Subject: Working beam engine model for schools

Hello,

We supply teaching equipment to schools and small museums. Teachers keep asking for a working table-top beam engine, because pupils can follow every movement by eye. We would take 100 a year and can pay 1,200 euros each.

It has to stand on a shelf 400 mm wide and 250 mm deep, with 350 mm of headroom while it runs. One person carries it between rooms, so keep it under 10 kg.

Some schools use a classroom air pump that gives 0.5 bar; others have a model boiler whose safety valve lifts at 2 bar. It must run on either. Please proof test the pressure parts at 4 bar before the engine is put together. Our supply and exhaust hoses end in male M6 x 0.75 unions with an 8 mm hexagon. The engine should also drive our small workshop models, which use 3 mm round belts.

Speed should be adjustable at the supply from about 60 rpm, so that a class can follow the steam events, up to 200 rpm. Starting it by hand is fine, and one direction of running is enough.

It lives indoors. The teacher oils it with an ordinary oil can, without taking anything apart. Screws and nuts should be metric sizes that a school can buy. Teachers also like to point out where the old engines anchored their straight-line linkage, whether or not yours has a working one.

I know you are a small machine shop that buys in its castings. You have told me that 100 a year will not pay for dies, and that one fitter does all the assembly, so please don't rely on long hand fitting.

Regards,
Purchasing, teaching equipment

---

**What the two supplies ask for**

The pump sets the bore and the boiler sets the strength. A 25.4 mm bore has 507 mm² of area: 25 N at 0.5 bar, 101 N at 2 bar and 203 N at the 4 bar proof. A 16 mm bore would give only 10 N on the pump, which leaves little over ring and gland friction.

The throw is 25.4 mm, so the stroke is 50.8 mm and the peak crank torque is 101 N × 25.4 mm = 2.6 N·m. With equal beam arms, the beam's bearings carry 2 × 101 = 202 N, down on one stroke and up on the next.

**Fitting a beam engine on the shelf**

The beam has two 88 mm arms on one column, with the crank under one end and the cylinder under the other. The flywheel is 177.8 mm across and clears the plinth by 5 mm.

| Choice | Alternatives | Why they lose |
|---|---|---|
| 88 mm arms | 110 mm arms | The length goes from 350 to 394 mm, and the beam end's sideways sweep only falls from 3.7 to 3.0 mm |
| 177.8 mm wheel | About 258 mm, with everything 40 mm higher | Height reaches 349 mm, and at 60 rpm the rim still stores only about 0.3 J |
| Double-acting cylinder | Single-acting | The wheel would have to carry a whole stroke without steam |
| One column | Two side frames | A second large casting, and two bearing seats to line up by hand |
| Two links to the piston rod | Full straight-line linkage; slide bars | More pivots or guides to make and align, against the price and the single fitter |
| Valve chest on the cylinder's outer side | Chest facing the column | Only about 23 mm would remain between inlet and column for union and spanner |

**Letting the gland guide the rod**

The beam's end moves in an arc. Two 40 mm links take this up by leaning at most 2.9°, so the rod feels 101 × tan 2.9° = 5 N sideways. The top cover, gland and piston carry that.

To show where a straight-line linkage was anchored, two bars on the column's head carry brackets with empty holes, and the beam has an empty middle pin. They mark the place only.

**Steam in, steam out**

A slide valve moves 6 mm. With 1.25 mm of lap, each port opens 1.75 mm. Steam presses the valve on the port face with 14 × 16.5 mm × 0.2 MPa = 46 N. At a friction coefficient of 0.3 that is 14 N, so I allow 20 N in the valve gear with its packing.

An eccentric works the valve through a 218.3 mm rod, a rock shaft and two 74 mm links. A flat on the crankshaft fixes the timing for one direction, which the brief accepts and which saves the fitter a setting. The valve's remaining adjustment is its height, by half turns of the rod head with the chest open.

The piston's O-ring is soft and squeezed only 10%, for the sake of the 0.5 bar pump. The cylinder's plain wall is 3.3 mm: 0.4 MPa × 12.7 / 3.3 = 1.5 MPa at proof, against 100 MPa tensile strength for the lowest standard grade of grey iron.

The can doesn't reach the bore and slide valve in a closed chest, so they take their oil at the inlet. A brass plug on the chest cover's top edge, turned by hand and sealed by an O-ring, opens a 2.5 mm hole down to the inlet's bore. A few drops go in before each run, and the air or steam carries them on. A displacement lubricator would feed only on steam, which has to condense in it.

**Keeping iron where it works**

A solid bed would weigh about 10 kg alone, so it is a hollow casting with 5 mm walls and a 7 mm deck. The beam has a 4 mm web between rims 8 mm thick; 101 N at 77 mm from the hub's edge gives about 6 MPa.

The bearings hold the beam's axis 28 mm above the column, which leaves about 2 mm between the tilted beam and the edge of the column's head. One cap design serves all four split bearings.

**Making 100 a year without dies**

| Pieces | Material and process | What it asks of the shape |
|---|---|---|
| Bed, pedestal, column, beam, flywheel, cylinder | Grey iron, sand cast and machined | Draft, fillets, stock on working faces |
| Covers, cylinder foot, valve chest, crank, pulley | Iron bar, turned or milled | Round inside corners |
| Split bearings, caps, strap halves | Brass, milled, bored as marked pairs | Lips that locate each cap |
| Rock bearings, brackets, glands, inlet flange, oil plug, bush, piston, valve, drive block | Brass, turned or milled | Stock drill and reamer sizes |
| Links, levers, eccentric rod | Mild steel, laser cut, holes finished in jigs | One thickness per piece |
| Entablature bars | Mild steel flat, sawn and drilled | Stock section |
| Connecting rod, crosshead, rod head, sheave, shafts, crossbar, pins | Free-cutting steel, turned or milled; shafts, crossbar and link pins ground | Clearance taken off the shaft |
| Piston rod, valve rod | Stainless steel, turned and ground | Plain length through the packing |
| Gaskets | Oiled paper, laser cut | Webs of 1.5 mm or more |
| Plinth | Mahogany board | Grain lengthwise |

Screws, nuts, studs, washers, spring pin, dowel, O-rings and packing are bought.

**One fitter's order of work**

1. Bolt the bed to the plinth and stand the pedestal loosely on its bolts.
2. Build up the crankshaft, lay it in its bearings, fit the caps, and tighten the pedestal where the shaft turns freely.
3. Fit the column, the beam bearings and the rock shaft.
4. Build the cylinder aside, close the chest for the proof test and open it again, then screw the cylinder to the bed.
5. Lay in the beam; pin the connecting rod and main links.
6. Add bars and brackets, valve links and eccentric rod.
7. Centre the valve, close the chest, fit the inlet and the oil plug, oil, and run on air.

**Check against the brief**

| Target | Verdict |
|---|---|
| 400 × 250 mm shelf | Met: 350 × 200 mm. The flywheel overhangs the plinth's end by 10 mm |
| 350 mm headroom, running | Met: 309 mm with a beam end at its highest |
| Under 10 kg | Met: 8.0 kg |
| Runs on 0.5 bar | To be tested. Piston force is 25 N; ring drag is estimated at 5 to 6 N, and gland and valve drag have yet to be added |
| Runs on 2 bar steam | To be tested. Wall and beam are lightly stressed, but the crankpin's 3.9 mm undercut may see 101 × 4.6 / 5.73 = 81 MPa, so its fatigue is to be worked out before release. The O-rings need an FKM grade rated for steam at 134 °C. Cylinder and chest get as hot; a guard against touch isn't in the model yet and must be added |
| 4 bar proof | To be tested. The doubtful joint is the cylinder foot, where four screws squeeze a paper gasket by 14%. Pressure out to the screw circle lifts it with 0.4 × 855 = 342 N; the tightening torque to hold that must be worked out first |
| 60 to 200 rpm | To be tested. The rim stores only 0.10 J at 60 rpm, so I expect the speed to swing by half or more within a turn there. A heavier rim has to be sized |
| M6 × 0.75 unions | Met at inlet and exhaust. The exhaust union's 8 mm hexagon clears the eccentric rod by about 1.6 mm |
| 3 mm round belts | Grooves met: three, 3.5 mm wide. The power the workshop models need is to be asked of the buyer |
| Started by hand, one direction | Met by layout |
| Oil can, nothing dismantled | Partly met. Ten cupped holes take the can; the fork, beam-end and lever pins have none and take a drop at the joint's edge. The bore and slide valve get a few drops before each run, through the hand-turned plug over the inlet, which is in place for the 4 bar proof. It is opened only with the engine cool, the supply shut and the pressure let out by a few turns of the flywheel. Nothing adds oil there during a run, so how long one charge lasts is to be tested |
| Metric screws and nuts | Met: M2 to M5 |
| Place of the old linkage | Met: empty anchor holes and middle pin |
| 1,200 euros at 100 a year | Not costed. Casting quotes and a timed first build are needed, which will also show how much hand fitting remains. Plain links, a shared cap, laser-cut levers and sand castings serve it |

Other trade-offs:

- The rod's side load will wear the cover and gland. A long run must show whether the cover needs a bush.
- The pulley's screw bears on a flat but has no lock, so it needs checking now and then; thread locker is still to be specified.
- There are no drain cocks; the slide valve can lift 0.4 mm to let water out.
- The valve rod's thread has no shoulder to tighten against in its drive block; the valve's slot keeps the block from turning, and the locked rod head keeps the rod.

design.py (build123d, millimetres) builds the pieces and their assembly, and ends with product, the parts list, where each made piece names the folder of its shop programs. Its other words: bodies: what moves as one, the first standing still; joins: how the copies of a body hold; joints: a tree, each at 0 in the pose drawn; loops: pins that close a linkage; order: each copy with the way it comes from, and how far; show: about six seconds of the product at work; yearly: how many are made in a year; spec: the ratings, loads, sizes and flows of such a product. Part 1 of 2:

FILE: design.py
"""Model beam engine: one double-acting cylinder, slide valve, beam on a single column."""
from math import acos, atan2, cos, degrees, dist, pi, radians, sin, sqrt, tan

from build123d import *


# Shop sizes
PITCH = {2: 0.4, 2.5: 0.45, 3: 0.5, 4: 0.7, 5: 0.8, 6: 0.75}  # M6 is the fine pipe thread
CLEAR = {2: 2.4, 2.5: 2.9, 3: 3.4, 4: 4.5, 5: 5.5}
PLAY, FLOAT = 0.04, 0.1  # off a journal, at a thrust face
SNUG, WIDE_PLAY = 0.01, 0.06  # off a ground pilot; off a journal that runs in two separate bearings
TIGHT, BOND = 0.03, 0.03  # on a pressed bush; off a seat bonded in grey iron, which a press fit would crack
DRAFT, STOCK, WALL, BLEND = 1.5, 2, 5, 2  # castings
JOINTING, GASKET = 0.5, 0.43  # gaskets as cut, and as their screws squeeze them
STRIP, EDGE = 3, 0.4  # link steel, broken edges
CENTRE_D, FLAT = 4, 0.6  # centre holes, depth of the flats under set screws
FRAME_TAP, BAR_TAP, SMALL_TAP, GLAND_TAP, COVER_TAP, CHEST_TAP, INLET_TAP = 6.5, 6, 7, 6.5, 7.5, 8, 5.6  # depths of blind threads

# Plinth, bed and pedestal
PLINTH_L, PLINTH_W, PLINTH_T, PLINTH_X = 340, 200, 24, 3.5
PLINTH_BACK = 44
BEVEL_W, BEVEL_H = 33, 19
BED_WASHER, PEDESTAL_WASHER, PLINTH_SINK = (15, 1), (25, 1.5), 7.5  # large washers, sunk with their ISO 4762 screws
BED_L, BED_W, BED_H, BED_X, BED_R, BED_EDGE = 282, 72, 74, 11, 7, 3
DECK_T, PAD_H, PAD_RIM = 7, 76, 1.5
PIT_R, PIT_FRONT, PIT_BACK = 36, -14.5, 11
LUG_W, LUG_OUT, LUG_Y, LUG_H, SEAT_H, SEAT_D = 17, 9.5, 20.5, 10.5, 8.5, 11
PEDESTAL_Y, PEDESTAL_L, PEDESTAL_T, PEDESTAL_WEB = -79, 86, 22, 8
PEDESTAL_BASE, PEDESTAL_TOP, PEDESTAL_BOLT = 56, 51, 35.5

# Column, entablature and split bearings
FOOT_W, FOOT_R, COLUMN_FOOT_T, COLUMN_BOLT = 48, 3, 5, 18
COLUMN_H, BASE_D, COLLAR_D, COLUMN_D, NECK_D, CAPITAL_D = 148, 38, 31, 25.5, 22, 30
BASE_Z, COLLAR_Z, SHAFT_FROM, BEAD_Z, BEAD_R = 10, 14, 19, 123, 2
HEAD_L, HEAD_W, HEAD_T = 50, 42, 10
RELIEF_D, RELIEF_T = 12, 0.5  # where the lathe's centres are drilled out of foot and head
BAR_L, BAR_H, BAR_T, BAR_DROP, BAR_BOLT = 132, 10, 5, 4, 20
BRACKET_X, BRACKET_L, BRACKET_T, BRACKET_BOLT = 87.5, 39, 4, 16.5
BRACKET_BASE, BRACKET_DROP, BRACKET_R, ANCHOR_D = 24, 11.5, 4.5, 3
SHAFT_D, BEARING_W, BEARING_T, BOSS_D, BOSS_T = 11, 30, 10, 20, 2
SOLE_L, SOLE_T, SOLE_BOLT, CAP_H, CAP_BOLT = 49, 5, 20.5, 10.5, 10.5
CROWN_R, CROWN_H, OIL_D, OIL_CUP = 5, 13.5, 1.5, 3.5
MAIN_H, TRUNNION_H, CORNER = 18, 28, 2.5
REGISTER_W, REGISTER_H = 27, 1.5  # each cap sits between two lips, and is bored with its base as a marked pair
REGISTER_PLAY, CAP_GAP = 0.06, 0.3  # a cap seats on the faces that its screws pass through, and clears the others
REBATE_H = REGISTER_H + CAP_GAP  # a bearing's cap clears the lips' tops

# Beam, links and connecting rod
ARM, BEAM_DEPTH, BEAM_END, BEAM_T, BEAM_WEB, BEAM_RIM = 88, 38, 15, 8, 4, 3.5
HUB_D, HUB_T, EYE_T, MID_BOSS, MID_PIN, MID_PIN_L = 22, 12, 9, 10, 4, 16
TRUNNION_L, HUB_BORE, PIN_D, PIN_TAIL, TAIL_HOLE = 38, 13, 6, 6.5, 4.1
LINK_L, LINK_EYE, LINK_W = 40, 10, 3.5
ROD_L, ROD_D, ROD_BELLY, ROD_BAR, ROD_NECK = 158, 7, 9.5, 18, 15
FORK_EYE, FORK_W, FORK_T, FORK_L, FORK_DEPTH = 10, 7.5, 14, 17, 15
BIG_END_D, BIG_END_T, BUSH_D, CRANKPIN_D, BIG_END_OIL, BUSH_OIL_D = 15, 9, 9, 7, -60, 2

# Crankshaft
THROW, CRANK_ANGLE = 25.4, -33
CRANK_HUB, CRANK_TIP, CRANK_T, CRANK_SEAT = 24, 14, 8, 10
CROSS_PIN_D, CROSS_PIN_L, CRANK_CENTRE_D = 3, 20, 3  # ISO 8752 spring pin, and the centre hole beside it
SHAFT_END_Y, FLAT_L, SCREW_ANGLE = -123, 8, -107
WHEEL_D, RIM_D, RIM_T, WHEEL_Y, SPOKES = 177.8, 153, 16, -54, 6
SPOKE_ROOT, SPOKE_TIP, SPOKE_FLARE = 9.5, 8, 14
WHEEL_HUB, WHEEL_BACK, WHEEL_FRONT, WHEEL_SCREW = 26, 9, 19.5, 15.5  # the hub is long enough for drill and tap to pass the rim
PULLEY_Y, PULLEY_D, PULLEY_T, PULLEY_HUB, PULLEY_L, PULLEY_SCREW = -92, 51, 18, 21, 26, 22
RECESS_D, RECESS_T, GROOVES, GROOVE_PITCH, GROOVE_R = 36.5, 6, 3, 5, 1.75

# Cylinder
BORE, CYLINDER_X, CYLINDER_L, BARREL_D, FLANGE_D, FLANGE_T = 25.4, 86, 65, 32, 40, 12
CYLINDER_FOOT_T, CYLINDER_BOLT, COVER_D, COVER_T, COVER_PCD = 6.5, 19.5, 41, 5, 33
SPIGOT_T, PISTON_T, RING_D, RING_CORD, RING_ROOT, RING_W = 2, 9, 22.5, 1.5, 22.7, 2  # a thin O-ring of 60 Shore A, squeezed 10%, drags little
MOUTH_D, MOUTH_T, LEAD_IN_L = 26, 4, 1.1  # the ring passes the steam notch in a counterbore, then meets a 15 degree cone
PILOT_D, PILOT_L, NUT_ROOM_D, NUT_ROOM_T = 4, 4, 13, 3.5  # the piston's seat on its rod; room for a 7 mm socket
ROD_FLATS, VALVE_ROD_FLATS, ROD_FLAT_L, ROD_FLAT_DROP = 4, 2.5, 3, 2.5  # for a spanner, clear of the packing
SUNK_HEAD, FOOT_SINK = 2.24, 7.2  # ISO 10642 head in diameters, and its countersink
PISTON_ROD_D, HEAD_THREAD, HEAD_IN, HEAD_TAP = 5, 8.5, 4.5, 6.6  # threads
CROSSHEAD_D, CROSSHEAD_W, CROSSHEAD_L = 11, 8, 13
BOX_W, BOX_H, GLAND_W, GLAND_T, GLAND_BOLT, GLAND_GAP = 13, 9, 10, 4, 8.5, 2.5
BOX_D, BOX_DEPTH, PACKING_T, SWELL, STUD_L, STUD_IN = 8, 8, 4.5, 0.3, 16, 6
PORT_X, CHEST_W, CHEST_H, CHEST_T, CHEST_COVER_T = 22.5, 30, 41, 12, 6
CHEST_BOLT = (10.5, 15.5)
CHEST_STUD_L, CHEST_STUD_IN = 30, 7  # the studs carry the chest while its cover is off
PORT_L, PORT_W, PORT_BAR, EXHAUST_W, PORT_DEPTH = 10, 2.5, 2.5, 4, 5.5
PASSAGE_D, PASSAGE_X, PASSAGE_LEAN, PASSAGE_L, NOTCH_W, NOTCH_T = 3, 15, 7, 26.5, 4, 3.5
EXHAUST_X, EXHAUST_Y, EXHAUST_PAD, EXHAUST_SPAN = 17, 18, 9, 7.5
PIPE_D, PIPE_DEPTH, PIPE_BORE = 6, 6, 4  # M6 x 0.75 pipe unions
INLET_W, INLET_T, INLET_BOSS, INLET_L, INLET_BOLT, INLET_PAD = 11, 3, 9, 7, 9, 2
PLUG_D, PLUG_H, PLUG_L, PLUG_TAP = 7, 12, 6, 7  # the oil plug over the inlet, tall enough for fingers beside the valve gland
PLUG_RING_D, PLUG_RING_CORD, PLUG_SEAT_D, PLUG_SEAT_T = 3, 1, 5.2, 0.8  # its O-ring lies in a recess under the head, squeezed 20%

# Valve gear
ROOM_W, ROOM_H, LAP, VALVE_W, VALVE_T, HOLLOW_T, HOLLOW_R = 17, 26, 1.25, 14, 10, 2, 1.5
BLOCK_L, BLOCK_W, BLOCK_T, ROD_SLOT, VALVE_ROD_D, VALVE_THREAD = 12, 5, 4, 3.4, 3, 10
EARLY_RELEASE = 0.5  # exhaust clearance, so that little is compressed at the dead centres
VALVE_LIFT = 0.4  # the valve finds its own seat, and lifts to let water out of the bore
VALVE_BOX_W, VALVE_BOX_H, VALVE_GLAND_W, VALVE_GLAND_T, VALVE_GLAND_BOLT, VALVE_GLAND_GAP = 10, 7, 9, 3, 6.5, 1.5
VALVE_BOX_D, VALVE_BOX_DEPTH, VALVE_PACKING_T = 6, 6, 3.5
ROD_HEAD_D, ROD_HEAD_W, ROD_HEAD_L, ROD_HEAD_T, CROSSBAR_D, CROSSBAR_TAIL = 9, 6, 12, 7, 5, 6.5
VALVE_LINK_L, VALVE_LINK_EYE, VALVE_LINK_W, SMALL_PIN_D, CROSSBAR_HOLE = 74, 8, 3, 4, 3.1
LEVER_L, LEVER_HUB, LEVER_TIP, LEVER_T, LEVER_Y, ROCK_D, ROCK_FLAT_L = 15, 11, 7, 5, 15.5, 5, 4
ROCK_H, ROCK_T, ROCK_SOLE, ROCK_SOLE_T, ROCK_BASE, ROCK_EYE, ROCK_BOLT = 16, 8, 31, 4, 16, 10, 12.5
ECCENTRICITY, ADVANCE, SHEAVE_D, SHEAVE_RIM, SHEAVE_LIP, SHEAVE_HUB, SHEAVE_SCREW = 3, 30, 24, 27, 1.5, 22, 5
STRAP_D, STRAP_T, STRAP_LUG, STRAP_H, STRAP_BOLT, TAIL_L, TAIL_W = 31, 6, 9, 40, 17, 36, 9
STRAP_OIL = 37  # the angle of its oil hole
ECCENTRIC_EYE, ECCENTRIC_W, ECCENTRIC_WIDE, LAP_BOLTS = 9, 5, 7, (22, 31)  # a plain eye at the rocker arm


def polar(length, angle, start=(0, 0)):
    return start[0] + length * cos(radians(angle)), start[1] + length * sin(radians(angle))


def heading(a, b):
    return degrees(atan2(b[1] - a[1], b[0] - a[0]))


def knee(a, reach_a, b, reach_b, side):
    """The pin that joins a link from a and a link from b."""
    span = dist(a, b)
    return polar(reach_a, heading(a, b) + side * degrees(acos((reach_a**2 + span**2 - reach_b**2) / (2 * reach_a * span))), a)


def corners(x, y):
    return [(-x, -y), (x, -y), (x, y), (-x, y)]


# Heights
PAD_Z = PLINTH_T + PAD_H
HEAD_Z = PAD_Z + COLUMN_H
PORT_Z = PAD_Z + CYLINDER_FOOT_T + GASKET + CYLINDER_L / 2
COVER_Z = PORT_Z + CYLINDER_L / 2 + GASKET
CHEST_X = CYLINDER_X + PORT_X + GASKET
VALVE_X = CHEST_X + CHEST_T / 2
CHEST_TOP = CHEST_T + GASKET + CHEST_COVER_T
INLET_X = CHEST_X + CHEST_TOP + INLET_PAD + GASKET

# Pins of the linkage, as (x, z)
SHAFT = (-ARM, PAD_Z + MAIN_H)
PIVOT = (0, HEAD_Z + TRUNNION_H)
ROCK = (VALVE_X + LEVER_L, PAD_Z + ROCK_H)
CRANKPIN = polar(THROW, CRANK_ANGLE, SHAFT)
FORK = knee(CRANKPIN, ROD_L, PIVOT, ARM, 1)
BEAM_ANGLE = heading(FORK, PIVOT)
BEAM_PIN = polar(ARM, BEAM_ANGLE, PIVOT)
CROSSHEAD = (CYLINDER_X, BEAM_PIN[1] - sqrt(LINK_L**2 - (BEAM_PIN[0] - CYLINDER_X) ** 2))
ECCENTRIC_L = round(dist(SHAFT, polar(LEVER_L, 90, ROCK)), 1)  # the arm stands upright with the valve central
SHEAVE_ANGLE = CRANK_ANGLE - ADVANCE + heading(SHAFT, polar(LEVER_L, 90, ROCK))  # the engine runs clockwise
SHEAVE = polar(ECCENTRICITY, SHEAVE_ANGLE, SHAFT)
ARM_PIN = knee(SHEAVE, ECCENTRIC_L, ROCK, LEVER_L, 1)
ARM_ANGLE = heading(ROCK, ARM_PIN)
LEVER_PIN = polar(LEVER_L, ARM_ANGLE + 90, ROCK)
CROSSBAR = (VALVE_X, LEVER_PIN[1] + sqrt(VALVE_LINK_L**2 - (LEVER_PIN[0] - VALVE_X) ** 2))
PISTON_DROP = PIVOT[1] - LINK_L - PORT_Z
VALVE_DROP = ROCK[1] + VALVE_LINK_L - PORT_Z

# Places along the shafts
CRANK_Y = -BIG_END_T / 2 - FLOAT
MAIN_Y = CRANK_Y - CRANK_T - FLOAT - BOSS_T - BEARING_T / 2
TRUNNION_Y = HUB_T / 2 + FLOAT + BEARING_T / 2
LINK_Y = EYE_T / 2 + FLOAT
ROCK_Y = LEVER_Y + LEVER_T + FLOAT
ARM_Y = -ROCK_Y - ROCK_T - FLOAT
ECCENTRIC_Y = ARM_Y - LEVER_T - FLOAT
SHEAVE_Y = MAIN_Y - BEARING_T / 2 - FLOAT
SHEAVE_GROOVE = SHEAVE_Y - ECCENTRIC_Y + STRIP - FLOAT
SHEAVE_L = SHEAVE_GROOVE + STRAP_T + 2 * FLOAT + SHEAVE_LIP
JOURNAL_D = SHAFT_D - WIDE_PLAY
SHAFT_L = CRANK_Y - SHAFT_END_Y
SHAFT_FLATS = (CRANK_Y - WHEEL_Y + WHEEL_SCREW, CRANK_Y - PULLEY_Y + PULLEY_SCREW)
SHEAVE_FLAT, SHEAVE_FLAT_ANGLE = CRANK_Y - SHEAVE_Y + SHEAVE_SCREW, SHEAVE_ANGLE - SCREW_ANGLE
ROCK_BACK = ROCK_Y + ROCK_T
ARM_FLAT = ROCK_BACK - ARM_Y + LEVER_T / 2
ROCK_L = ARM_FLAT + LEVER_T / 2 + EDGE
ROCK_FLATS = [ROCK_BACK + side * (LEVER_Y + LEVER_T / 2) for side in (-1, 1)]

# Hole patterns
LUG_HOLES = [(BED_X + x, y) for x, y in corners(BED_L / 2 + LUG_OUT, LUG_Y)]
PEDESTAL_HOLES = [(-PEDESTAL_BOLT, 0), (PEDESTAL_BOLT, 0)]
OUTER_HOLES = [(-ARM + x, PEDESTAL_Y) for x, _ in PEDESTAL_HOLES]
PLINTH_HOLES = LUG_HOLES + OUTER_HOLES
WASHERS = [(LUG_HOLES, BED_WASHER), (OUTER_HOLES, PEDESTAL_WASHER)]
SOLE_HOLES = [(-SOLE_BOLT, 0), (SOLE_BOLT, 0)]
MAIN_HOLES = [(-ARM + x, MAIN_Y) for x, _ in SOLE_HOLES]
COLUMN_HOLES = corners(COLUMN_BOLT, COLUMN_BOLT)
HEAD_HOLES = corners(SOLE_BOLT, TRUNNION_Y)
FOOT_HOLES = corners(CYLINDER_BOLT, CYLINDER_BOLT)
CYLINDER_HOLES = [(CYLINDER_X + x, y) for x, y in FOOT_HOLES]
ROCK_HOLES = [(ROCK[0] + x, y) for x, y in corners(ROCK_BOLT, ROCK_Y + ROCK_T / 2)]
COVER_HOLES = [polar(COVER_PCD / 2, angle) for angle in range(45, 360, 90)]
CHEST_HOLES = corners(*CHEST_BOLT)
INLET_HOLES = [(0, -INLET_BOLT), (0, INLET_BOLT)]
PORT_PITCH = EXHAUST_W / 2 + PORT_BAR + PORT_W / 2
UP = (Align.CENTER, Align.CENTER, Align.MIN)
DOWN = (Align.CENTER, Align.CENTER, Align.MAX)
STAND = (Align.CENTER, Align.MIN)
ALONG = (Align.MIN, Align.CENTER)


def pair(span, y=0):
    return [(-span, y), (span, y)]


def drilled(d, depth, point):
    add(turned((0, 0), (d, 0), (d, -depth), (0, -depth - d / 2 / tan(radians(point / 2)))), mode=Mode.SUBTRACT)


def tapped(d, depth):
    """A blind thread, drilled two pitches deeper."""
    Hole(d / 2, depth)
    Hole((d - PITCH[d]) / 2, depth + 2 * PITCH[d])


def turned(*outline):
    """A solid round Z, from its outline of (diameter, z)."""
    with BuildPart() as solid:
        with BuildSketch(Plane.XZ):
            Polygon([(d / 2, z) for d, z in outline], align=None)
        revolve(axis=Axis.Z)
    return solid.part


def thread_end(d):
    """Diameter and width of a thread's relief, and the length of its chamfer."""
    return d - 1.4 * PITCH[d], max(2 * PITCH[d], 1.2), 0.7 * PITCH[d]


def stud_end(d, length, relief=True):
    """A thread that stands on z = 0; the relief lets it screw home to its shoulder."""
    root, gap, tip = thread_end(d)
    start = [(root, 0), (root, gap), (d, gap)] if relief else [(d, 0)]
    return turned((0, 0), *start, (d, length - tip), (root, length), (0, length))


def centre_hole(d=CENTRE_D):
    Cone(0, d / 2, d / 2, align=DOWN, mode=Mode.SUBTRACT)


def oil_hole(reach, angle=90, z=0):
    """A cupped hole from the outside, at reach from the axis, into the bore."""
    with Locations(Rot(0, 0, angle) * Pos(reach, 0, z) * Rot(0, 90, 0)):
        CounterSinkHole(OIL_D / 2, OIL_CUP / 2, reach, counter_sink_angle=90)


def lips():
    """The joint face of a base whose cap lies toward +Y."""
    Box(REGISTER_W, REGISTER_W, REGISTER_W, align=(*STAND, Align.CENTER), mode=Mode.SUBTRACT)


def rebates(depth):
    """Room in a cap for the lips of its base."""
    with Locations(pair(REGISTER_W - REGISTER_PLAY / 2)):
        Box(REGISTER_W, 2 * depth, REGISTER_W, mode=Mode.SUBTRACT)


def tapered(d0, d1, length):
    """Two circles, the second at x = length, and their tangents."""
    slope = degrees(acos((d0 - d1) / 2 / length))
    with BuildSketch() as shape:
        Circle(d0 / 2)
        with Locations((length, 0)):
            Circle(d1 / 2)
        Polygon(polar(d0 / 2, -slope), polar(d1 / 2, -slope, (length, 0)), polar(d1 / 2, slope, (length, 0)), polar(d0 / 2, slope), align=None)
    return shape.sketch


def oval(width, span, end=7):
    """A two-bolt flange, long in Y."""
    with BuildSketch() as shape:
        for angle in (90, 270):
            add(tapered(width, end, span), rotation=angle)
    return shape.sketch


def level_edges(part, z):
    return part.edges().filter_by(lambda edge: all(abs((edge @ t).Z - z) < 0.01 for t in (0, 0.5, 1)))


def inside_corners(outline):
    """The re-entrant corners of a sketch: more than half the way round them is metal."""
    face = outline.face()
    return [v for v in face.vertices() if sum(face.is_inside((*polar(0.05, angle, (v.X, v.Y)), 0)) for angle in range(5, 360, 15)) > 13]


# Frame
def plinth_section():
    front = PLINTH_BACK - PLINTH_W
    return [(front, 0), (PLINTH_BACK, 0), (PLINTH_BACK, PLINTH_T), (front + BEVEL_W, PLINTH_T), (front, PLINTH_T - BEVEL_H)]


def make_plinth():
    with BuildPart() as plinth:
        with BuildSketch(Plane.YZ.offset(PLINTH_X)):
            Polygon(plinth_section(), align=None)
        extrude(amount=PLINTH_L / 2, both=True)
        for holes, (d, _) in WASHERS:
            with Locations(Rot(180, 0, 0)), Locations([(x, -y) for x, y in holes]):
                CounterBoreHole(CLEAR[5] / 2, (d + 1) / 2, PLINTH_SINK)
    return plinth.part


def crank_pit(grow):
    front, back, r = PIT_FRONT - grow, PIT_BACK + grow, PIT_R + grow
    lean = r * tan(radians(2 * DRAFT))
    with BuildPart() as pit:
        add(turned((0, front - lean), (2 * r, front), (2 * r, back), (0, back + lean)))
        fillet(pit.edges().filter_by(GeomType.CIRCLE), BLEND + grow)
    return Pos(-ARM, 0, PAD_H + MAIN_H) * Rot(-90, 0, 0) * pit.part


def bed_hollow():
    with BuildPart() as hollow:
        with BuildSketch(Plane.XY.offset(-STOCK)), Locations((BED_X, 0)):
            RectangleRounded(BED_L - 2 * WALL, BED_W - 2 * WALL, BED_R - 1)
        extrude(amount=BED_H - DECK_T + STOCK, taper=DRAFT)
        fillet(hollow.edges().group_by(Axis.Z)[-1], BED_EDGE)
        add(crank_pit(WALL), mode=Mode.SUBTRACT)
    return hollow.part


def bed_casting():
    with BuildPart() as bed:
        with BuildSketch(Plane.XY.offset(-STOCK)), Locations((BED_X, 0)):
            RectangleRounded(BED_L, BED_W, BED_R)
        extrude(amount=BED_H + STOCK, taper=DRAFT)
        fillet(bed.edges().group_by(Axis.Z)[-1], BED_EDGE)
        with BuildSketch(Plane.XY.offset(-STOCK)), Locations((BED_X, -LUG_Y), (BED_X, LUG_Y)):
            SlotCenterToCenter(BED_L + 2 * LUG_OUT, LUG_W)
        extrude(amount=LUG_H + STOCK, taper=DRAFT)
        pad_from, pad_to = CYLINDER_X - FOOT_W / 2 - PAD_RIM, ROCK[0] + ROCK_SOLE / 2
        with BuildSketch(Plane.XY.offset(BED_H)):
            RectangleRounded(FOOT_W + 2 * PAD_RIM, FOOT_W + 2 * PAD_RIM, FOOT_R)
            with Locations((pad_from, 0)):
                RectangleRounded(pad_to - pad_from, 2 * ROCK_BACK + PAD_RIM, FOOT_R, align=ALONG)
            with Locations((-ARM, MAIN_Y)):
                RectangleRounded(SOLE_L + 2 * PAD_RIM, BEARING_T + 2 * PAD_RIM, FOOT_R)
        extrude(amount=PAD_H - BED_H + STOCK, taper=2 * DRAFT)
        deck = bed.faces().filter_by(Plane.XY).filter_by_position(Axis.Z, BED_H - FLOAT, BED_H + FLOAT)[0]
        fillet([edge for pad in deck.inner_wires() for edge in pad.edges()], PAD_RIM)
        add(crank_pit(0), mode=Mode.SUBTRACT)
    return bed.part


def spot_faces(holes):
    with Locations([(x, y, SEAT_H) for x, y in holes]):
        Hole(CLEAR[5] / 2, SEAT_H)
        Cylinder(SEAT_D / 2, SEAT_H, align=UP, mode=Mode.SUBTRACT)

def make_bed():
    with BuildPart() as bed:
        add(bed_casting())
        add(bed_hollow(), mode=Mode.SUBTRACT)
        Box(2 * BED_L, 2 * BED_W, PAD_H, align=UP, mode=Mode.INTERSECT)
        spot_faces(LUG_HOLES)
        with Locations((0, 0, PAD_H)):
            with Locations(COLUMN_HOLES):
                Hole(4 / 2, 2 * DECK_T)
            with Locations(MAIN_HOLES + CYLINDER_HOLES):
                tapped(3, FRAME_TAP)
            with Locations(ROCK_HOLES):
                tapped(2.5, SMALL_TAP)
    return bed.part

def pedestal_casting():
    foot, base, top, over = PEDESTAL_L / 2, PEDESTAL_BASE / 2, PEDESTAL_TOP / 2, PAD_H + STOCK
    with BuildPart() as pedestal:
        with BuildSketch(Plane.XZ) as side:
            Polygon((0, -STOCK), (foot, -STOCK), (foot, LUG_H), (base, LUG_H), (top, over), (0, over), align=None)
            mirror(about=Plane.YZ)
            fillet(side.vertices().filter_by_position(Axis.Y, SEAT_H, SEAT_H + LUG_H), BLEND)
        extrude(amount=PEDESTAL_T / 2, taper=DRAFT)
        with BuildSketch(Plane.XZ.offset(PEDESTAL_T / 2)) as panel:
            Polygon(*pair(base - WALL, -LUG_H), *pair(top - WALL, PAD_H - LUG_H)[::-1], align=None)
            fillet(panel.vertices(), WALL)
        extrude(amount=(PEDESTAL_WEB - PEDESTAL_T) / 2, taper=2 * DRAFT, mode=Mode.SUBTRACT)
        fillet(pedestal.edges().filter_by_position(Axis.Y, -PEDESTAL_WEB / 2 - FLOAT, -PEDESTAL_WEB / 2 + FLOAT).filter_by_position(Axis.Z, 0, PAD_H), BLEND)
        mirror(about=Plane.XZ)
    return pedestal.part


def make_pedestal():
    with BuildPart() as pedestal:
        add(pedestal_casting())
        Box(2 * PEDESTAL_L, 2 * PEDESTAL_T, PAD_H, align=UP, mode=Mode.INTERSECT)
        spot_faces(PEDESTAL_HOLES)
        with Locations((0, 0, PAD_H)), Locations(SOLE_HOLES):
            tapped(3, FRAME_TAP)
    return pedestal.part


def column_casting():
    under, neck, base, collar = COLUMN_H - HEAD_T, NECK_D / 2, BASE_D / 2, COLLAR_D / 2
    with BuildPart() as column:
        with BuildSketch(Plane.XZ):
            with BuildLine():
                Polyline((CAPITAL_D / 2, under - 2), (CAPITAL_D / 2, under + 1), (0, under + 1), (0, 0), (base, 0), (base, BASE_Z - 3))
                RadiusArc((base, BASE_Z - 3), (base - 3, BASE_Z), -3)
                Line((base - 3, BASE_Z), (collar, BASE_Z + 0.5))
                RadiusArc((collar, BASE_Z + 0.5), (collar, COLLAR_Z), -2.5)
                RadiusArc((collar, COLLAR_Z), (COLUMN_D / 2, SHAFT_FROM), 6)
                Line((COLUMN_D / 2, SHAFT_FROM), (neck, BEAD_Z - BEAD_R))
                RadiusArc((neck, BEAD_Z - BEAD_R), (neck, BEAD_Z + BEAD_R), -BEAD_R - 0.2)
                Line((neck, BEAD_Z + BEAD_R), (neck, under - HEAD_T))
                RadiusArc((neck, under - HEAD_T), (CAPITAL_D / 2, under - 2), HEAD_T)
            make_face()
        revolve(axis=Axis.Z)
        with BuildSketch(Plane.XZ), Locations((0, -STOCK)):
            Rectangle(FOOT_W, COLUMN_FOOT_T + 2 * STOCK, align=STAND)
        extrude(amount=FOOT_W / 2, both=True, taper=1)
        with BuildSketch(Plane.XZ), Locations((0, under)):
            Rectangle(HEAD_L, HEAD_T + STOCK, align=STAND)
        extrude(amount=HEAD_W / 2 + STOCK, both=True, taper=1)
    return column.part


def make_column():
    with BuildPart() as column:
        add(column_casting())
        with BuildSketch(Plane.YZ):
            Rectangle(HEAD_W, COLUMN_H, align=STAND)
            Rectangle(2 * FOOT_W, SHAFT_FROM, align=STAND)
        extrude(amount=HEAD_L, both=True, mode=Mode.INTERSECT)
        with BuildSketch(Plane.XY.offset(COLUMN_FOOT_T)):
            Circle(FOOT_W)
            Circle(BASE_D / 2, mode=Mode.SUBTRACT)
        extrude(amount=2 * STOCK, mode=Mode.SUBTRACT)
        with Locations(COLUMN_HOLES):
            Hole(CLEAR[4] / 2, COLUMN_FOOT_T)
        with Locations(Rot(180, 0, 0), Pos(0, 0, COLUMN_H)):
            drilled(RELIEF_D, RELIEF_T, 118)
        with Locations((0, 0, COLUMN_H)), Locations(HEAD_HOLES):
            tapped(3, FRAME_TAP)
        for turn in (0, 180):
            with Locations(Rot(0, 0, turn) * Plane.XZ.offset(HEAD_W / 2).location), Locations(pair(BAR_BOLT, COLUMN_H - BAR_DROP)):
                tapped(3, BAR_TAP)
    return column.part


def make_entablature_bar():
    with BuildPart() as bar:
        with Locations((-HEAD_L / 2, 0)):
            Box(BAR_L, BAR_H, BAR_T, align=(*ALONG, Align.CENTER))
        with Locations(pair(BAR_BOLT)):
            Hole(CLEAR[3] / 2)
        with Locations(Plane.XZ.offset(BAR_H / 2)), Locations((BRACKET_X, 0)), Locations(pair(BRACKET_BOLT)):
            tapped(2.5, SMALL_TAP)
    return bar.part


def stand(sole, sole_t, base, eye, height):
    """A triangular bracket on a sole, with its eye at the origin."""
    slope = heading((0, 0), (base / 2, sole_t - height)) + degrees(acos(eye / 2 / dist((0, 0), (base / 2, sole_t - height))))
    with BuildSketch() as shape:
        Circle(eye / 2)
        Polygon(*pair(base / 2, sole_t - height), *pair(*polar(eye / 2, slope))[::-1], align=None)
        with Locations((0, -height)):
            Rectangle(sole, sole_t, align=STAND)
        fillet(inside_corners(shape), CORNER)
    return shape.sketch


def make_anchor_bracket():
    with BuildPart() as bracket:
        extrude(stand(BRACKET_L, BRACKET_T, BRACKET_BASE, 2 * BRACKET_R, BRACKET_DROP), BAR_T / 2, both=True)
        Hole(ANCHOR_D / 2)
        with Locations(Plane.XZ), Locations(pair(BRACKET_BOLT)):
            Hole(CLEAR[2.5] / 2)
    return bracket.part


def bearing_blank(outline):
    extrude(outline, BEARING_T / 2, both=True)
    Cylinder(BOSS_D / 2, BEARING_T / 2 + BOSS_T, align=UP)
    Hole(SHAFT_D / 2)


def bearing_outline(height):
    with BuildSketch() as outline, Locations((0, -height)):
        Rectangle(BEARING_W, height + REGISTER_H, align=STAND)
        Rectangle(SOLE_L, SOLE_T, align=STAND)
        fillet(inside_corners(outline), CORNER)
    return outline.sketch


def bearing(height):
    with BuildPart() as block:
        bearing_blank(bearing_outline(height))
        lips()
        with Locations(Plane.XZ.reverse()):
            with Locations(SOLE_HOLES):
                Hole(CLEAR[3] / 2)
            with Locations(pair(CAP_BOLT)):
                tapped(3, FRAME_TAP)
    return block.part


def make_main_bearing():
    return bearing(MAIN_H)


def make_beam_bearing():
    return bearing(TRUNNION_H)


def cap_outline():
    with BuildSketch() as outline:
        Rectangle(BEARING_W, CAP_H, align=STAND)
        with Locations((0, CROWN_H - CROWN_R)):
            Circle(CROWN_R)
        fillet(inside_corners(outline), CORNER)
    return outline.sketch


def make_bearing_cap():
    with BuildPart() as cap:
        bearing_blank(cap_outline())
        split(bisect_by=Plane.XZ, keep=Keep.BOTTOM)
        rebates(REBATE_H)
        oil_hole(CROWN_H)
        with Locations(Plane.XZ), Locations(pair(CAP_BOLT)):
            Hole(CLEAR[3] / 2)
    return cap.part


# Beam and drive. The beam's middle pin and the anchor holes stay empty: two links drive the beam, and the gland guides the rod.
BEAM_BOSSES = [(0, HUB_D, HUB_T), (-ARM, BEAM_END - 1, EYE_T), (ARM, BEAM_END - 1, EYE_T), (ARM / 2, MID_BOSS, EYE_T)]


def beam_outline(inset):
    """Two long arcs that run into the round ends."""
    half, end = BEAM_DEPTH / 2 - inset, BEAM_END / 2 - inset
    x, y = polar(end, 90 - 2 * degrees(atan2(half - end, ARM)), (ARM, 0))
    with BuildSketch() as outline:
        with BuildLine():
            for side in (1, -1):
                ThreePointArc((side * x, side * y), (0, side * half), (-side * x, side * y))
                ThreePointArc((side * x, -side * y), (side * (ARM + end), 0), (side * x, side * y))
        make_face()
    return outline.sketch


def beam_casting(stock=STOCK):
    with BuildPart() as beam:
        extrude(beam_outline(0), BEAM_T / 2, taper=2 * DRAFT)
        extrude(Pos(0, 0, BEAM_T / 2) * beam_outline(BEAM_RIM), (BEAM_WEB - BEAM_T) / 2, taper=15, mode=Mode.SUBTRACT)
        fillet(level_edges(beam, BEAM_WEB / 2), BLEND)
        for x, d, t in BEAM_BOSSES:
            with Locations((x, 0)):
                Cone(d / 2, d / 2 - (t / 2 + stock) * tan(radians(2 * DRAFT)), t / 2 + stock, align=UP)
        fillet(level_edges(beam, BEAM_WEB / 2).filter_by(lambda edge: edge.is_closed), BLEND)
        mirror(about=Plane.XY)
    return beam.part


def make_beam():
    with BuildPart() as beam:
        add(beam_casting(stock=0))
        Hole(HUB_BORE / 2)
        with Locations(pair(ARM)):
            Hole(PIN_D / 2)
        with Locations((ARM / 2, 0)):
            Hole((MID_PIN + FLOAT) / 2)
    return beam.part


def make_beam_shaft():
    journal, seat, end = JOURNAL_D, HUB_BORE - BOND, TRUNNION_L / 2
    with BuildPart() as shaft:
        add(turned((0, 0), (seat, 0), (seat, HUB_T / 2 - EDGE), (seat - EDGE, HUB_T / 2), (journal, HUB_T / 2),
                   (journal, end - EDGE), (journal - 2 * EDGE, end), (0, end)))
        with Locations((0, 0, end)):
            centre_hole()
        mirror(about=Plane.XY)
    return shaft.part


def link(length, eye, width, holes):
    with BuildPart() as strip:
        with BuildSketch() as outline:
            Rectangle(length, width, align=ALONG)
            with Locations((0, 0), (length, 0)):
                Circle(eye / 2)
            fillet(inside_corners(outline), 2 * CORNER)
        extrude(amount=STRIP)
        for x, d in zip((0, length), holes):
            with Locations((x, 0)):
                Hole(d / 2)
    return strip.part


def make_main_link():
    return link(LINK_L, LINK_EYE, LINK_W, (TAIL_HOLE, TAIL_HOLE))


def double_pin(d, half, thread, tail):
    """A journal with a threaded tail at each end, on which two links are clamped."""
    with BuildPart() as pin:
        Cylinder((d - PLAY) / 2, half, align=UP)
        with Locations((0, 0, half)):
            add(stud_end(thread, tail, relief=False))
        mirror(about=Plane.XY)
    return pin.part


def make_link_pin():
    return double_pin(PIN_D, LINK_Y, 4, PIN_TAIL)


def hexagon(flats, height):
    """A hexagon head on z = 0, chamfered on top."""
    with BuildPart() as head:
        with BuildSketch():
            RegularPolygon(flats / 2, 6, major_radius=False)
        extrude(amount=height)
        add(turned((0, 0), (1.2 * flats, 0), (1.2 * flats, height - 0.1 * flats), (flats, height), (0, height)), mode=Mode.INTERSECT)
    return head.part


def shoulder_pin(flats, head, d, length, thread, tail, relief=True):
    """A pin from hexagon bar; its shoulder lies on z = 0 and its thread points up."""
    with BuildPart() as pin:
        add(stud_end(thread, tail, relief))
        Cylinder((d - PLAY) / 2, length, align=DOWN)
        with Locations(Pos(0, 0, -length) * Rot(180, 0, 0)):
            add(hexagon(flats, head))
    return pin.part


FORK_PIN = (8, 3, PIN_D, FORK_T / 2 + LINK_Y + FLOAT, 4, PIN_TAIL)
CRANK_PIN = (10, 3, CRANKPIN_D - TIGHT, BIG_END_T + 2 * FLOAT, 5, CRANK_T - 0.5)  # smaller by what the bush closes in
SMALL_PIN = (6, 2, SMALL_PIN_D, STRIP + 0.5, 3, LEVER_T - 0.5)  # with room for rolled plate and its paint


def make_fork_pin():
    return shoulder_pin(*FORK_PIN, relief=False)


def make_crankpin():
    return shoulder_pin(*CRANK_PIN)


def make_lever_pin():
    return shoulder_pin(*SMALL_PIN)


def rod_blank():
    """The turned blank of the connecting rod: a fish-bellied shank between two ends."""
    bar, neck, cone = ROD_BAR / 2, ROD_D / 2, (ROD_BAR - ROD_D) / 2
    start, end, low, high = -BIG_END_D / 2 - 1, ROD_L + FORK_EYE / 2 + 1, ROD_NECK, ROD_L - FORK_L - cone
    with BuildPart() as blank:
        with BuildSketch() as outline:
            with BuildLine():
                Polyline((low, neck), (low - cone, bar), (start, bar), (start, 0), (end, 0), (end, bar), (high + cone, bar), (high, neck))
                ThreePointArc((high, neck), ((low + high) / 2, ROD_BELLY / 2), (low, neck))
            make_face()
            fillet(inside_corners(outline), 2 * CORNER)
        revolve(axis=Axis.X)
    return blank.part


def rod_ends():
    """The outlines of big end and fork."""
    with BuildSketch() as big_end:
        Circle(BIG_END_D / 2)
        Rectangle(ROD_NECK + CORNER, FORK_W, align=ALONG)
        fillet(inside_corners(big_end), 2 * CORNER)
    with BuildSketch() as fork, Locations((ROD_L, 0)):
        Circle(FORK_EYE / 2)
        Rectangle(FORK_L + ROD_BAR / 2, FORK_W, align=(Align.MAX, Align.CENTER))
        fillet(inside_corners(fork), 2 * CORNER)
    return big_end.sketch, fork.sketch


def make_connecting_rod():
    big_end, fork = rod_ends()
    with BuildPart() as rod:
        extrude(big_end, BIG_END_T / 2, both=True)
        extrude(fork, FORK_T / 2, both=True)
        with Locations((ROD_NECK + 1, 0)):
            Box(ROD_L - FORK_L - ROD_NECK - ROD_BAR / 2, ROD_BAR, ROD_BAR, align=(*ALONG, Align.CENTER))
        add(rod_blank(), mode=Mode.INTERSECT)
        Hole(BUSH_D / 2)
        oil_hole(BIG_END_D / 2, BIG_END_OIL)
        with BuildSketch(Plane.XZ), Locations((ROD_L, 0)):
            RectangleRounded(2 * FORK_DEPTH, 2 * LINK_Y, CORNER + 1)
        extrude(amount=FORK_W, both=True, mode=Mode.SUBTRACT)
        with Locations((ROD_L, 0)):
            Hole(TAIL_HOLE / 2)
            Cylinder(PIN_D / 2, FORK_T, align=DOWN, mode=Mode.SUBTRACT)
    return rod.part


def make_big_end_bush():
    seat = BUSH_D + TIGHT
    with BuildPart() as bush:
        add(turned((CRANKPIN_D, 0), (seat, 0), (seat, BIG_END_T - EDGE), (seat - EDGE, BIG_END_T), (CRANKPIN_D, BIG_END_T)))
        radial_hole(BUSH_OIL_D, BUSH_D, BIG_END_T / 2)  # pressed in under the rod's oil hole
    return bush.part


def make_crank():
    with BuildPart() as crank:
        extrude(tapered(CRANK_HUB, CRANK_TIP, THROW), CRANK_T)
        Hole(CRANK_SEAT / 2)
        with Locations((THROW, 0)):
            Hole(5 / 2)
        with Locations(Plane.XZ), Locations((0, CRANK_T / 2)):
            Hole(CROSS_PIN_D / 2)
    return crank.part


def flats(d, places, length, angle, depth=FLAT):
    with Locations([Rot(0, 0, angle) * Pos(d / 2 - depth, 0, z) for z in places]):
        Box(d, d, length, align=(*ALONG, Align.CENTER), mode=Mode.SUBTRACT)


def make_crankshaft():
    d, seat = JOURNAL_D, CRANK_SEAT - BOND
    with BuildPart() as shaft:
        add(turned((0, 0), (seat - 2 * EDGE, 0), (seat, EDGE), (seat, CRANK_T), (d, CRANK_T), (d, SHAFT_L - EDGE), (d - 2 * EDGE, SHAFT_L), (0, SHAFT_L)))
        with Locations((0, 0, SHAFT_L)):
            centre_hole()
        with Locations(Rot(180, 0, 0)):
            centre_hole(CRANK_CENTRE_D)
        flats(SHAFT_D, SHAFT_FLATS, FLAT_L, 0)
        flats(SHAFT_D, [SHEAVE_FLAT], FLAT_L, SHEAVE_FLAT_ANGLE)  # drives the sheave and sets its advance
        with Locations(Rot(0, 0, CRANK_ANGLE - SCREW_ANGLE) * Plane.XZ.location), Locations((0, CRANK_T / 2)):
            Hole(CROSS_PIN_D / 2)
    return shaft.part


def radial_hole(d, reach, z):
    """A hole or thread along +X, from the bore out to reach."""
    with Locations(Pos(0, 0, z) * Rot(0, 90, 0)):
        Cylinder(d / 2, reach, align=UP, mode=Mode.SUBTRACT)


def flywheel_casting():
    hub, rim, face, lean = WHEEL_HUB / 2, RIM_D / 2, RIM_T / 2 + STOCK, tan(radians(2 * DRAFT))
    outer, front, back = WHEEL_D / 2 + STOCK, WHEEL_FRONT + STOCK, WHEEL_BACK + STOCK
    with BuildPart() as spoke:
        with BuildSketch():
            with BuildLine():
                root, tip = (hub + SPOKE_ROOT / 2, SPOKE_ROOT / 2), (rim - SPOKE_TIP, SPOKE_TIP / 2)
                shank = Line(root, tip)
                inner = TangentArc(root, (hub - 2, SPOKE_FLARE / 2 - 1), tangent=-(shank % 0))
                flare = TangentArc(tip, (rim, SPOKE_FLARE / 2), tangent=shank % 1)
                Polyline(flare @ 1, (rim + 1, SPOKE_FLARE / 2), (rim + 1, 0), (hub - 2, 0), inner @ 1)
            make_face()
        revolve(axis=Axis.X)
    with BuildPart() as wheel:
        add(turned((0, -back), (2 * (hub - back * lean), -back), (2 * hub, 0), (2 * (hub - front * lean), front), (0, front)))
        add(turned(*[(2 * r, z) for r, z in ((rim - face * lean, 0), (rim, -face), (outer, -face), (outer + face * lean, 0), (outer, face), (rim, face))]))
        with PolarLocations(0, SPOKES, start_angle=180 / SPOKES):
            add(spoke.part)
    return wheel.part


def make_flywheel():
    edge, face, web = WHEEL_D - 2 * EDGE, RIM_T / 2, 2 * WHEEL_HUB
    with BuildPart() as wheel:
        add(flywheel_casting())
        add(turned((SHAFT_D, -WHEEL_BACK), (web, -WHEEL_BACK), (web, -face), (edge, -face), (WHEEL_D, EDGE - face), (WHEEL_D, face - EDGE),
                   (edge, face), (web, face), (web, WHEEL_FRONT), (SHAFT_D, WHEEL_FRONT)), mode=Mode.INTERSECT)
        radial_hole(4, WHEEL_HUB, WHEEL_SCREW)
    return wheel.part


GROOVE_Z = [PULLEY_T / 2 + GROOVE_PITCH * (k - (GROOVES - 1) / 2) for k in range(GROOVES)]


def make_pulley():
    edge = PULLEY_D - 2 * EDGE
    with BuildPart() as pulley:
        add(turned((SHAFT_D, 0), (edge, 0), (PULLEY_D, EDGE), (PULLEY_D, PULLEY_T - EDGE), (edge, PULLEY_T), (PULLEY_HUB, PULLEY_T),
                   (PULLEY_HUB, PULLEY_L - EDGE), (PULLEY_HUB - 2 * EDGE, PULLEY_L), (SHAFT_D, PULLEY_L)))
        with Locations([(0, 0, z) for z in GROOVE_Z]):  # for a 3 mm round belt
            Torus(PULLEY_D / 2, GROOVE_R, mode=Mode.SUBTRACT)
        with BuildSketch(Plane.XY.offset(PULLEY_T)):
            Circle(RECESS_D / 2)
            Circle(PULLEY_HUB / 2, mode=Mode.SUBTRACT)
        extrude(amount=-RECESS_T, mode=Mode.SUBTRACT)
        radial_hole(4, PULLEY_HUB, PULLEY_SCREW)
    return pulley.part


# Cylinder
def cylinder_casting():
    end, inner, lean = CYLINDER_L / 2 + STOCK, CYLINDER_L / 2 - FLANGE_T, 1
    with BuildPart() as cylinder:
        add(turned((0, 0), (BARREL_D, 0), (BARREL_D, inner - lean), (FLANGE_D, inner), (FLANGE_D, end), (0, end + lean)))
        fillet(level_edges(cylinder, inner - lean), BLEND)
        mirror(about=Plane.XY)
        with BuildSketch(Plane.XZ):
            Rectangle(PORT_X + STOCK, CHEST_H + lean, align=ALONG)
        extrude(amount=CHEST_W / 2, both=True, taper=DRAFT)
        with BuildSketch(Plane.XZ.offset(CHEST_W / 2)), Locations((EXHAUST_X, 0)):
            add(oval(EXHAUST_PAD, EXHAUST_SPAN, end=6))
        extrude(amount=EXHAUST_Y + STOCK - CHEST_W / 2, taper=DRAFT)
    return cylinder.part

def make_cylinder():
    with BuildPart() as cylinder:
        add(cylinder_casting())
        with BuildSketch():
            Rectangle(2 * PORT_X, 2 * FLANGE_D)
        extrude(amount=CYLINDER_L / 2, both=True, mode=Mode.INTERSECT)
        with Locations((EXHAUST_X, -EXHAUST_Y, 0)):
            Box(2 * EXHAUST_PAD, FLANGE_D, 4 * EXHAUST_SPAN, align=(Align.CENTER, Align.MAX, Align.CENTER), mode=Mode.SUBTRACT)
        Hole(BORE / 2)
        with BuildSketch(Plane.YZ.offset(PORT_X)):
            SlotOverall(PORT_L, EXHAUST_W)
            with Locations((0, -PORT_PITCH), (0, PORT_PITCH)):
                SlotOverall(PORT_L, PORT_W)
        extrude(amount=-PORT_DEPTH, mode=Mode.SUBTRACT)
        with Locations(Plane.YZ.offset(PORT_X)), Locations(CHEST_HOLES):
            tapped(3, CHEST_TAP)
        with Locations(Plane.XZ.offset(EXHAUST_Y)), Locations((EXHAUST_X, 0)):
            tapped(PIPE_D, PIPE_DEPTH)
            drilled(PIPE_BORE, EXHAUST_Y, 140)
        for turn in (0, 180):
            with Locations(Rot(turn, 0, 0) * Pos(0, 0, CYLINDER_L / 2)):
                add(turned((0, 0), (MOUTH_D, 0), (MOUTH_D, -MOUTH_T), (BORE, -MOUTH_T - LEAD_IN_L), (0, -MOUTH_T - LEAD_IN_L)), mode=Mode.SUBTRACT)
                with Locations(COVER_HOLES):
                    tapped(3, COVER_TAP)
                with Locations((PASSAGE_X, 0)):
                    Hole(NOTCH_W / 2, NOTCH_T)
                    Box(BORE / 2, NOTCH_W, NOTCH_T, align=(Align.MAX, Align.CENTER, Align.MAX), mode=Mode.SUBTRACT)
                    with Locations(Rot(0, -PASSAGE_LEAN, 0)):
                        drilled(PASSAGE_D, PASSAGE_L, 118)
    return cylinder.part


def make_cylinder_foot():
    with BuildPart() as foot:
        with BuildSketch():
            RectangleRounded(FOOT_W, FOOT_W, FOOT_R)
        extrude(amount=CYLINDER_FOOT_T)
        Cylinder((MOUTH_D - PLAY) / 2, CYLINDER_FOOT_T + SPIGOT_T, align=UP)
        with Locations(FOOT_HOLES):
            Hole(CLEAR[3] / 2)
        with Locations(Rot(180, 0, 0)), Locations(COVER_HOLES):
            CounterSinkHole(CLEAR[3] / 2, FOOT_SINK / 2, counter_sink_angle=90)
    return foot.part


def stuffing_box(rod, d, depth, span, thread, thread_depth):
    Hole(d / 2, depth)
    with Locations((0, -span), (0, span)):
        tapped(thread, thread_depth)
    Hole(rod / 2, 3 * depth)


def make_top_cover():
    spigot = MOUTH_D - PLAY
    with BuildPart() as cover:
        add(turned((0, -SPIGOT_T), (spigot - 2 * EDGE, -SPIGOT_T), (spigot, EDGE - SPIGOT_T), (spigot, 0), (COVER_D, 0), (COVER_D, COVER_T), (0, COVER_T)))
        extrude(oval(BOX_W, GLAND_BOLT), COVER_T + BOX_H)
        with Locations(COVER_HOLES):
            Hole(CLEAR[3] / 2)
        with Locations((0, 0, COVER_T + BOX_H)):
            stuffing_box(PISTON_ROD_D, BOX_D, BOX_DEPTH, GLAND_BOLT, 2.5, SMALL_TAP)
    return cover.part


def flange(width, thickness, span, screw, boss, length, bore):
    """An oval flange on z = 0 with a round boss on top."""
    with BuildPart() as plate:
        extrude(oval(width, span), thickness)
        Cylinder(boss / 2, length, align=UP)
        Hole(bore / 2)
        with Locations((0, -span), (0, span)):
            Hole(CLEAR[screw] / 2)
    return plate.part


GLAND_L = GLAND_T + GLAND_GAP + BOX_DEPTH - PACKING_T
VALVE_GLAND_L = VALVE_GLAND_T + VALVE_GLAND_GAP + VALVE_BOX_DEPTH - VALVE_PACKING_T


def make_piston_gland():
    return flange(GLAND_W, GLAND_T, GLAND_BOLT, 2.5, BOX_D - 2 * PLAY, GLAND_L, PISTON_ROD_D)


def make_valve_gland():
    return flange(VALVE_GLAND_W, VALVE_GLAND_T, VALVE_GLAND_BOLT, 2, VALVE_BOX_D - 2 * PLAY, VALVE_GLAND_L, VALVE_ROD_D)


def make_inlet_flange():
    return flange(INLET_W, INLET_T, INLET_BOLT, 2.5, INLET_BOSS, INLET_L, PIPE_D)


def make_piston():
    d, face, groove = BORE - 2 * PLAY, PISTON_T / 2, RING_W / 2
    with BuildPart() as piston:
        add(turned((PILOT_D, 0), (RING_ROOT, 0), (RING_ROOT, groove), (d, groove), (d, face - EDGE), (d - 2 * EDGE, face), (PILOT_D, face)))
        mirror(about=Plane.XY)
        with Locations((0, 0, -face)):
            Cylinder(NUT_ROOM_D / 2, NUT_ROOM_T, align=UP, mode=Mode.SUBTRACT)
    return piston.part


def sliding_rod(d, length, thread, across):
    """A ground rod with spanner flats and the thread for its head; z = 0 is its lower shoulder."""
    Cylinder((d - PLAY) / 2, length, align=UP)
    for angle in (90, 270):
        flats(across, [length - ROD_FLAT_DROP], ROD_FLAT_L, angle, depth=0)
    with Locations((0, 0, length)):
        add(stud_end(thread, HEAD_THREAD, relief=False))


PISTON_ROD_L = PISTON_DROP - PISTON_T / 2 - CROSSHEAD_L + HEAD_IN - HEAD_THREAD
VALVE_SHOULDER = 6  # above the middle of the valve
VALVE_ROD_L = VALVE_DROP - VALVE_SHOULDER - ROD_HEAD_L + HEAD_IN - HEAD_THREAD


def make_piston_rod():
    """A ground pilot centres the piston, and a nut clamps it to the shoulder."""
    with BuildPart() as rod:
        sliding_rod(PISTON_ROD_D, PISTON_ROD_L, 4, ROD_FLATS)
        Cylinder((PILOT_D - SNUG) / 2, PILOT_L, align=DOWN)
        with Locations((0, 0, -PILOT_L)):
            add(stud_end(4, PISTON_T - PILOT_L), rotation=(180, 0, 0))
    return rod.part


def make_valve_rod():
    with BuildPart() as rod:
        sliding_rod(VALVE_ROD_D, VALVE_ROD_L, 2.5, VALVE_ROD_FLATS)
        add(stud_end(2.5, VALVE_THREAD, relief=False), rotation=(180, 0, 0))
    return rod.part


def rod_eye(eye, width, length, thickness, bore, thread):
    with BuildPart() as head:
        with BuildSketch() as outline:
            Circle(eye / 2)
            Rectangle(width, length, align=(Align.CENTER, Align.MAX))
            fillet(inside_corners(outline), 2 * CORNER)
        extrude(amount=thickness / 2, both=True)
        Hole(bore / 2)
        oil_hole(eye / 2)
        with Locations(Plane.XZ.offset(length)):
            tapped(thread, HEAD_TAP)
    return head.part


def make_crosshead():
    return rod_eye(CROSSHEAD_D, CROSSHEAD_W, CROSSHEAD_L, EYE_T, PIN_D, 4)


def make_rod_head():
    return rod_eye(ROD_HEAD_D, ROD_HEAD_W, ROD_HEAD_L, ROD_HEAD_T, CROSSBAR_D, 2.5)


def chest_plate(thickness, room=True):
    with BuildPart() as plate:
        with BuildSketch():
            Rectangle(CHEST_W, CHEST_H)
            if room:
                RectangleRounded(ROOM_W, ROOM_H, CORNER + 1, mode=Mode.SUBTRACT)
        extrude(amount=thickness)
        with Locations(CHEST_HOLES):
            Hole(CLEAR[3] / 2)
    return plate.part


def make_valve_chest():
    top = Pos(0, CHEST_H / 2, CHEST_T / 2) * Rot(-90, 0, 0) * Rot(0, 0, 90)
    with BuildPart() as chest:
        add(chest_plate(CHEST_T))
        extrude(top * oval(VALVE_BOX_W, VALVE_GLAND_BOLT), VALVE_BOX_H)
        with Locations(top * Pos(0, 0, VALVE_BOX_H)):
            stuffing_box(VALVE_ROD_D, VALVE_BOX_D, VALVE_BOX_DEPTH, VALVE_GLAND_BOLT, 2, GLAND_TAP)
    return chest.part


def make_chest_cover():
    with BuildPart() as cover:
        add(chest_plate(CHEST_COVER_T, room=False))
        extrude(Rot(0, 0, 90) * oval(INLET_W, INLET_BOLT), CHEST_COVER_T + INLET_PAD)  # level, so the oil hole passes between its screws
        Hole(PIPE_BORE / 2)
        with Locations(Pos(0, 0, CHEST_COVER_T + INLET_PAD) * Rot(0, 0, 90)), Locations(INLET_HOLES):  # blind, so no steam passes the threads
            tapped(2.5, INLET_TAP)
        with Locations(Pos(0, CHEST_H / 2, CHEST_COVER_T / 2) * Rot(-90, 0, 0)):  # oil runs down to the inlet's bore
            tapped(3, PLUG_TAP)
            Hole((3 - PITCH[3]) / 2, CHEST_H / 2)
    return cover.part


def make_chest_gasket():
    return chest_plate(JOINTING)


def make_cover_gasket():
    with BuildPart() as gasket:
        Cylinder(FLANGE_D / 2, JOINTING, align=UP)
        Hole((MOUTH_D + 2 * FLOAT) / 2)
        with Locations(COVER_HOLES):
            Hole(CLEAR[3] / 2)
    return gasket.part


def make_inlet_gasket():
    return flange(INLET_W, JOINTING, INLET_BOLT, 2.5, INLET_BOSS, JOINTING, PIPE_D)


def make_oil_plug():
    """A plug with a knurled head, turned by hand; its head seats on z = 0 and its thread points down."""
    with BuildPart() as plug:
        add(turned((0, PLUG_SEAT_T), (PLUG_SEAT_D, PLUG_SEAT_T), (PLUG_SEAT_D, 0), (PLUG_D, 0), (PLUG_D, PLUG_H - EDGE), (PLUG_D - 2 * EDGE, PLUG_H), (0, PLUG_H)))
        with Locations((0, 0, PLUG_SEAT_T)):
            add(stud_end(3, PLUG_L + PLUG_SEAT_T), rotation=(180, 0, 0))
    return plug.part


# Valve gear
VALVE_L = 2 * (PORT_PITCH + PORT_W / 2 + LAP)
HOLLOW_L = 2 * (PORT_PITCH - PORT_W / 2 + EARLY_RELEASE)
VALVE_AXIS = GASKET + CHEST_T / 2
SLOT_FLOOR = VALVE_AXIS - BLOCK_W / 2 - VALVE_LIFT


def make_slide_valve():
    with BuildPart() as valve:
        Box(VALVE_W, VALVE_L, VALVE_T, align=UP)
        with BuildSketch():
            RectangleRounded(PORT_L, HOLLOW_L, HOLLOW_R)
        extrude(amount=HOLLOW_T, mode=Mode.SUBTRACT)
        with BuildSketch(Plane.XY.offset(SLOT_FLOOR)):
            Rectangle(ROD_SLOT, VALVE_L)
            Rectangle(VALVE_W, BLOCK_T + FLOAT)
        extrude(amount=VALVE_T, mode=Mode.SUBTRACT)
    return valve.part


def make_drive_block():
    """Threaded on the valve rod to set the valve; the slot keeps it from turning, and the crossbar the rod."""
    with BuildPart() as block:
        Box(BLOCK_W, BLOCK_L, BLOCK_T)
        Hole(2.5 / 2)
    return block.part


def make_crossbar():
    return double_pin(CROSSBAR_D, ROCK_Y, 3, CROSSBAR_TAIL)


def make_valve_link():
    return link(VALVE_LINK_L, VALVE_LINK_EYE, VALVE_LINK_W, (SMALL_PIN_D, CROSSBAR_HOLE))


def make_lever():
    with BuildPart() as lever:
        extrude(tapered(LEVER_HUB, LEVER_TIP, LEVER_L), LEVER_T)
        Hole(ROCK_D / 2)
        with Locations((LEVER_L, 0)):
            Hole(3 / 2)
        with Locations(Rot(0, 0, -90)):
            radial_hole(3, LEVER_HUB, LEVER_T / 2)
    return lever.part


def make_rock_shaft():
    with BuildPart() as shaft:
        Cylinder((ROCK_D - PLAY) / 2, ROCK_L, align=UP)
        chamfer(shaft.edges().filter_by(GeomType.CIRCLE), EDGE)
        flats(ROCK_D, ROCK_FLATS, ROCK_FLAT_L, 90)
        flats(ROCK_D, [ARM_FLAT], ROCK_FLAT_L, 0)
    return shaft.part
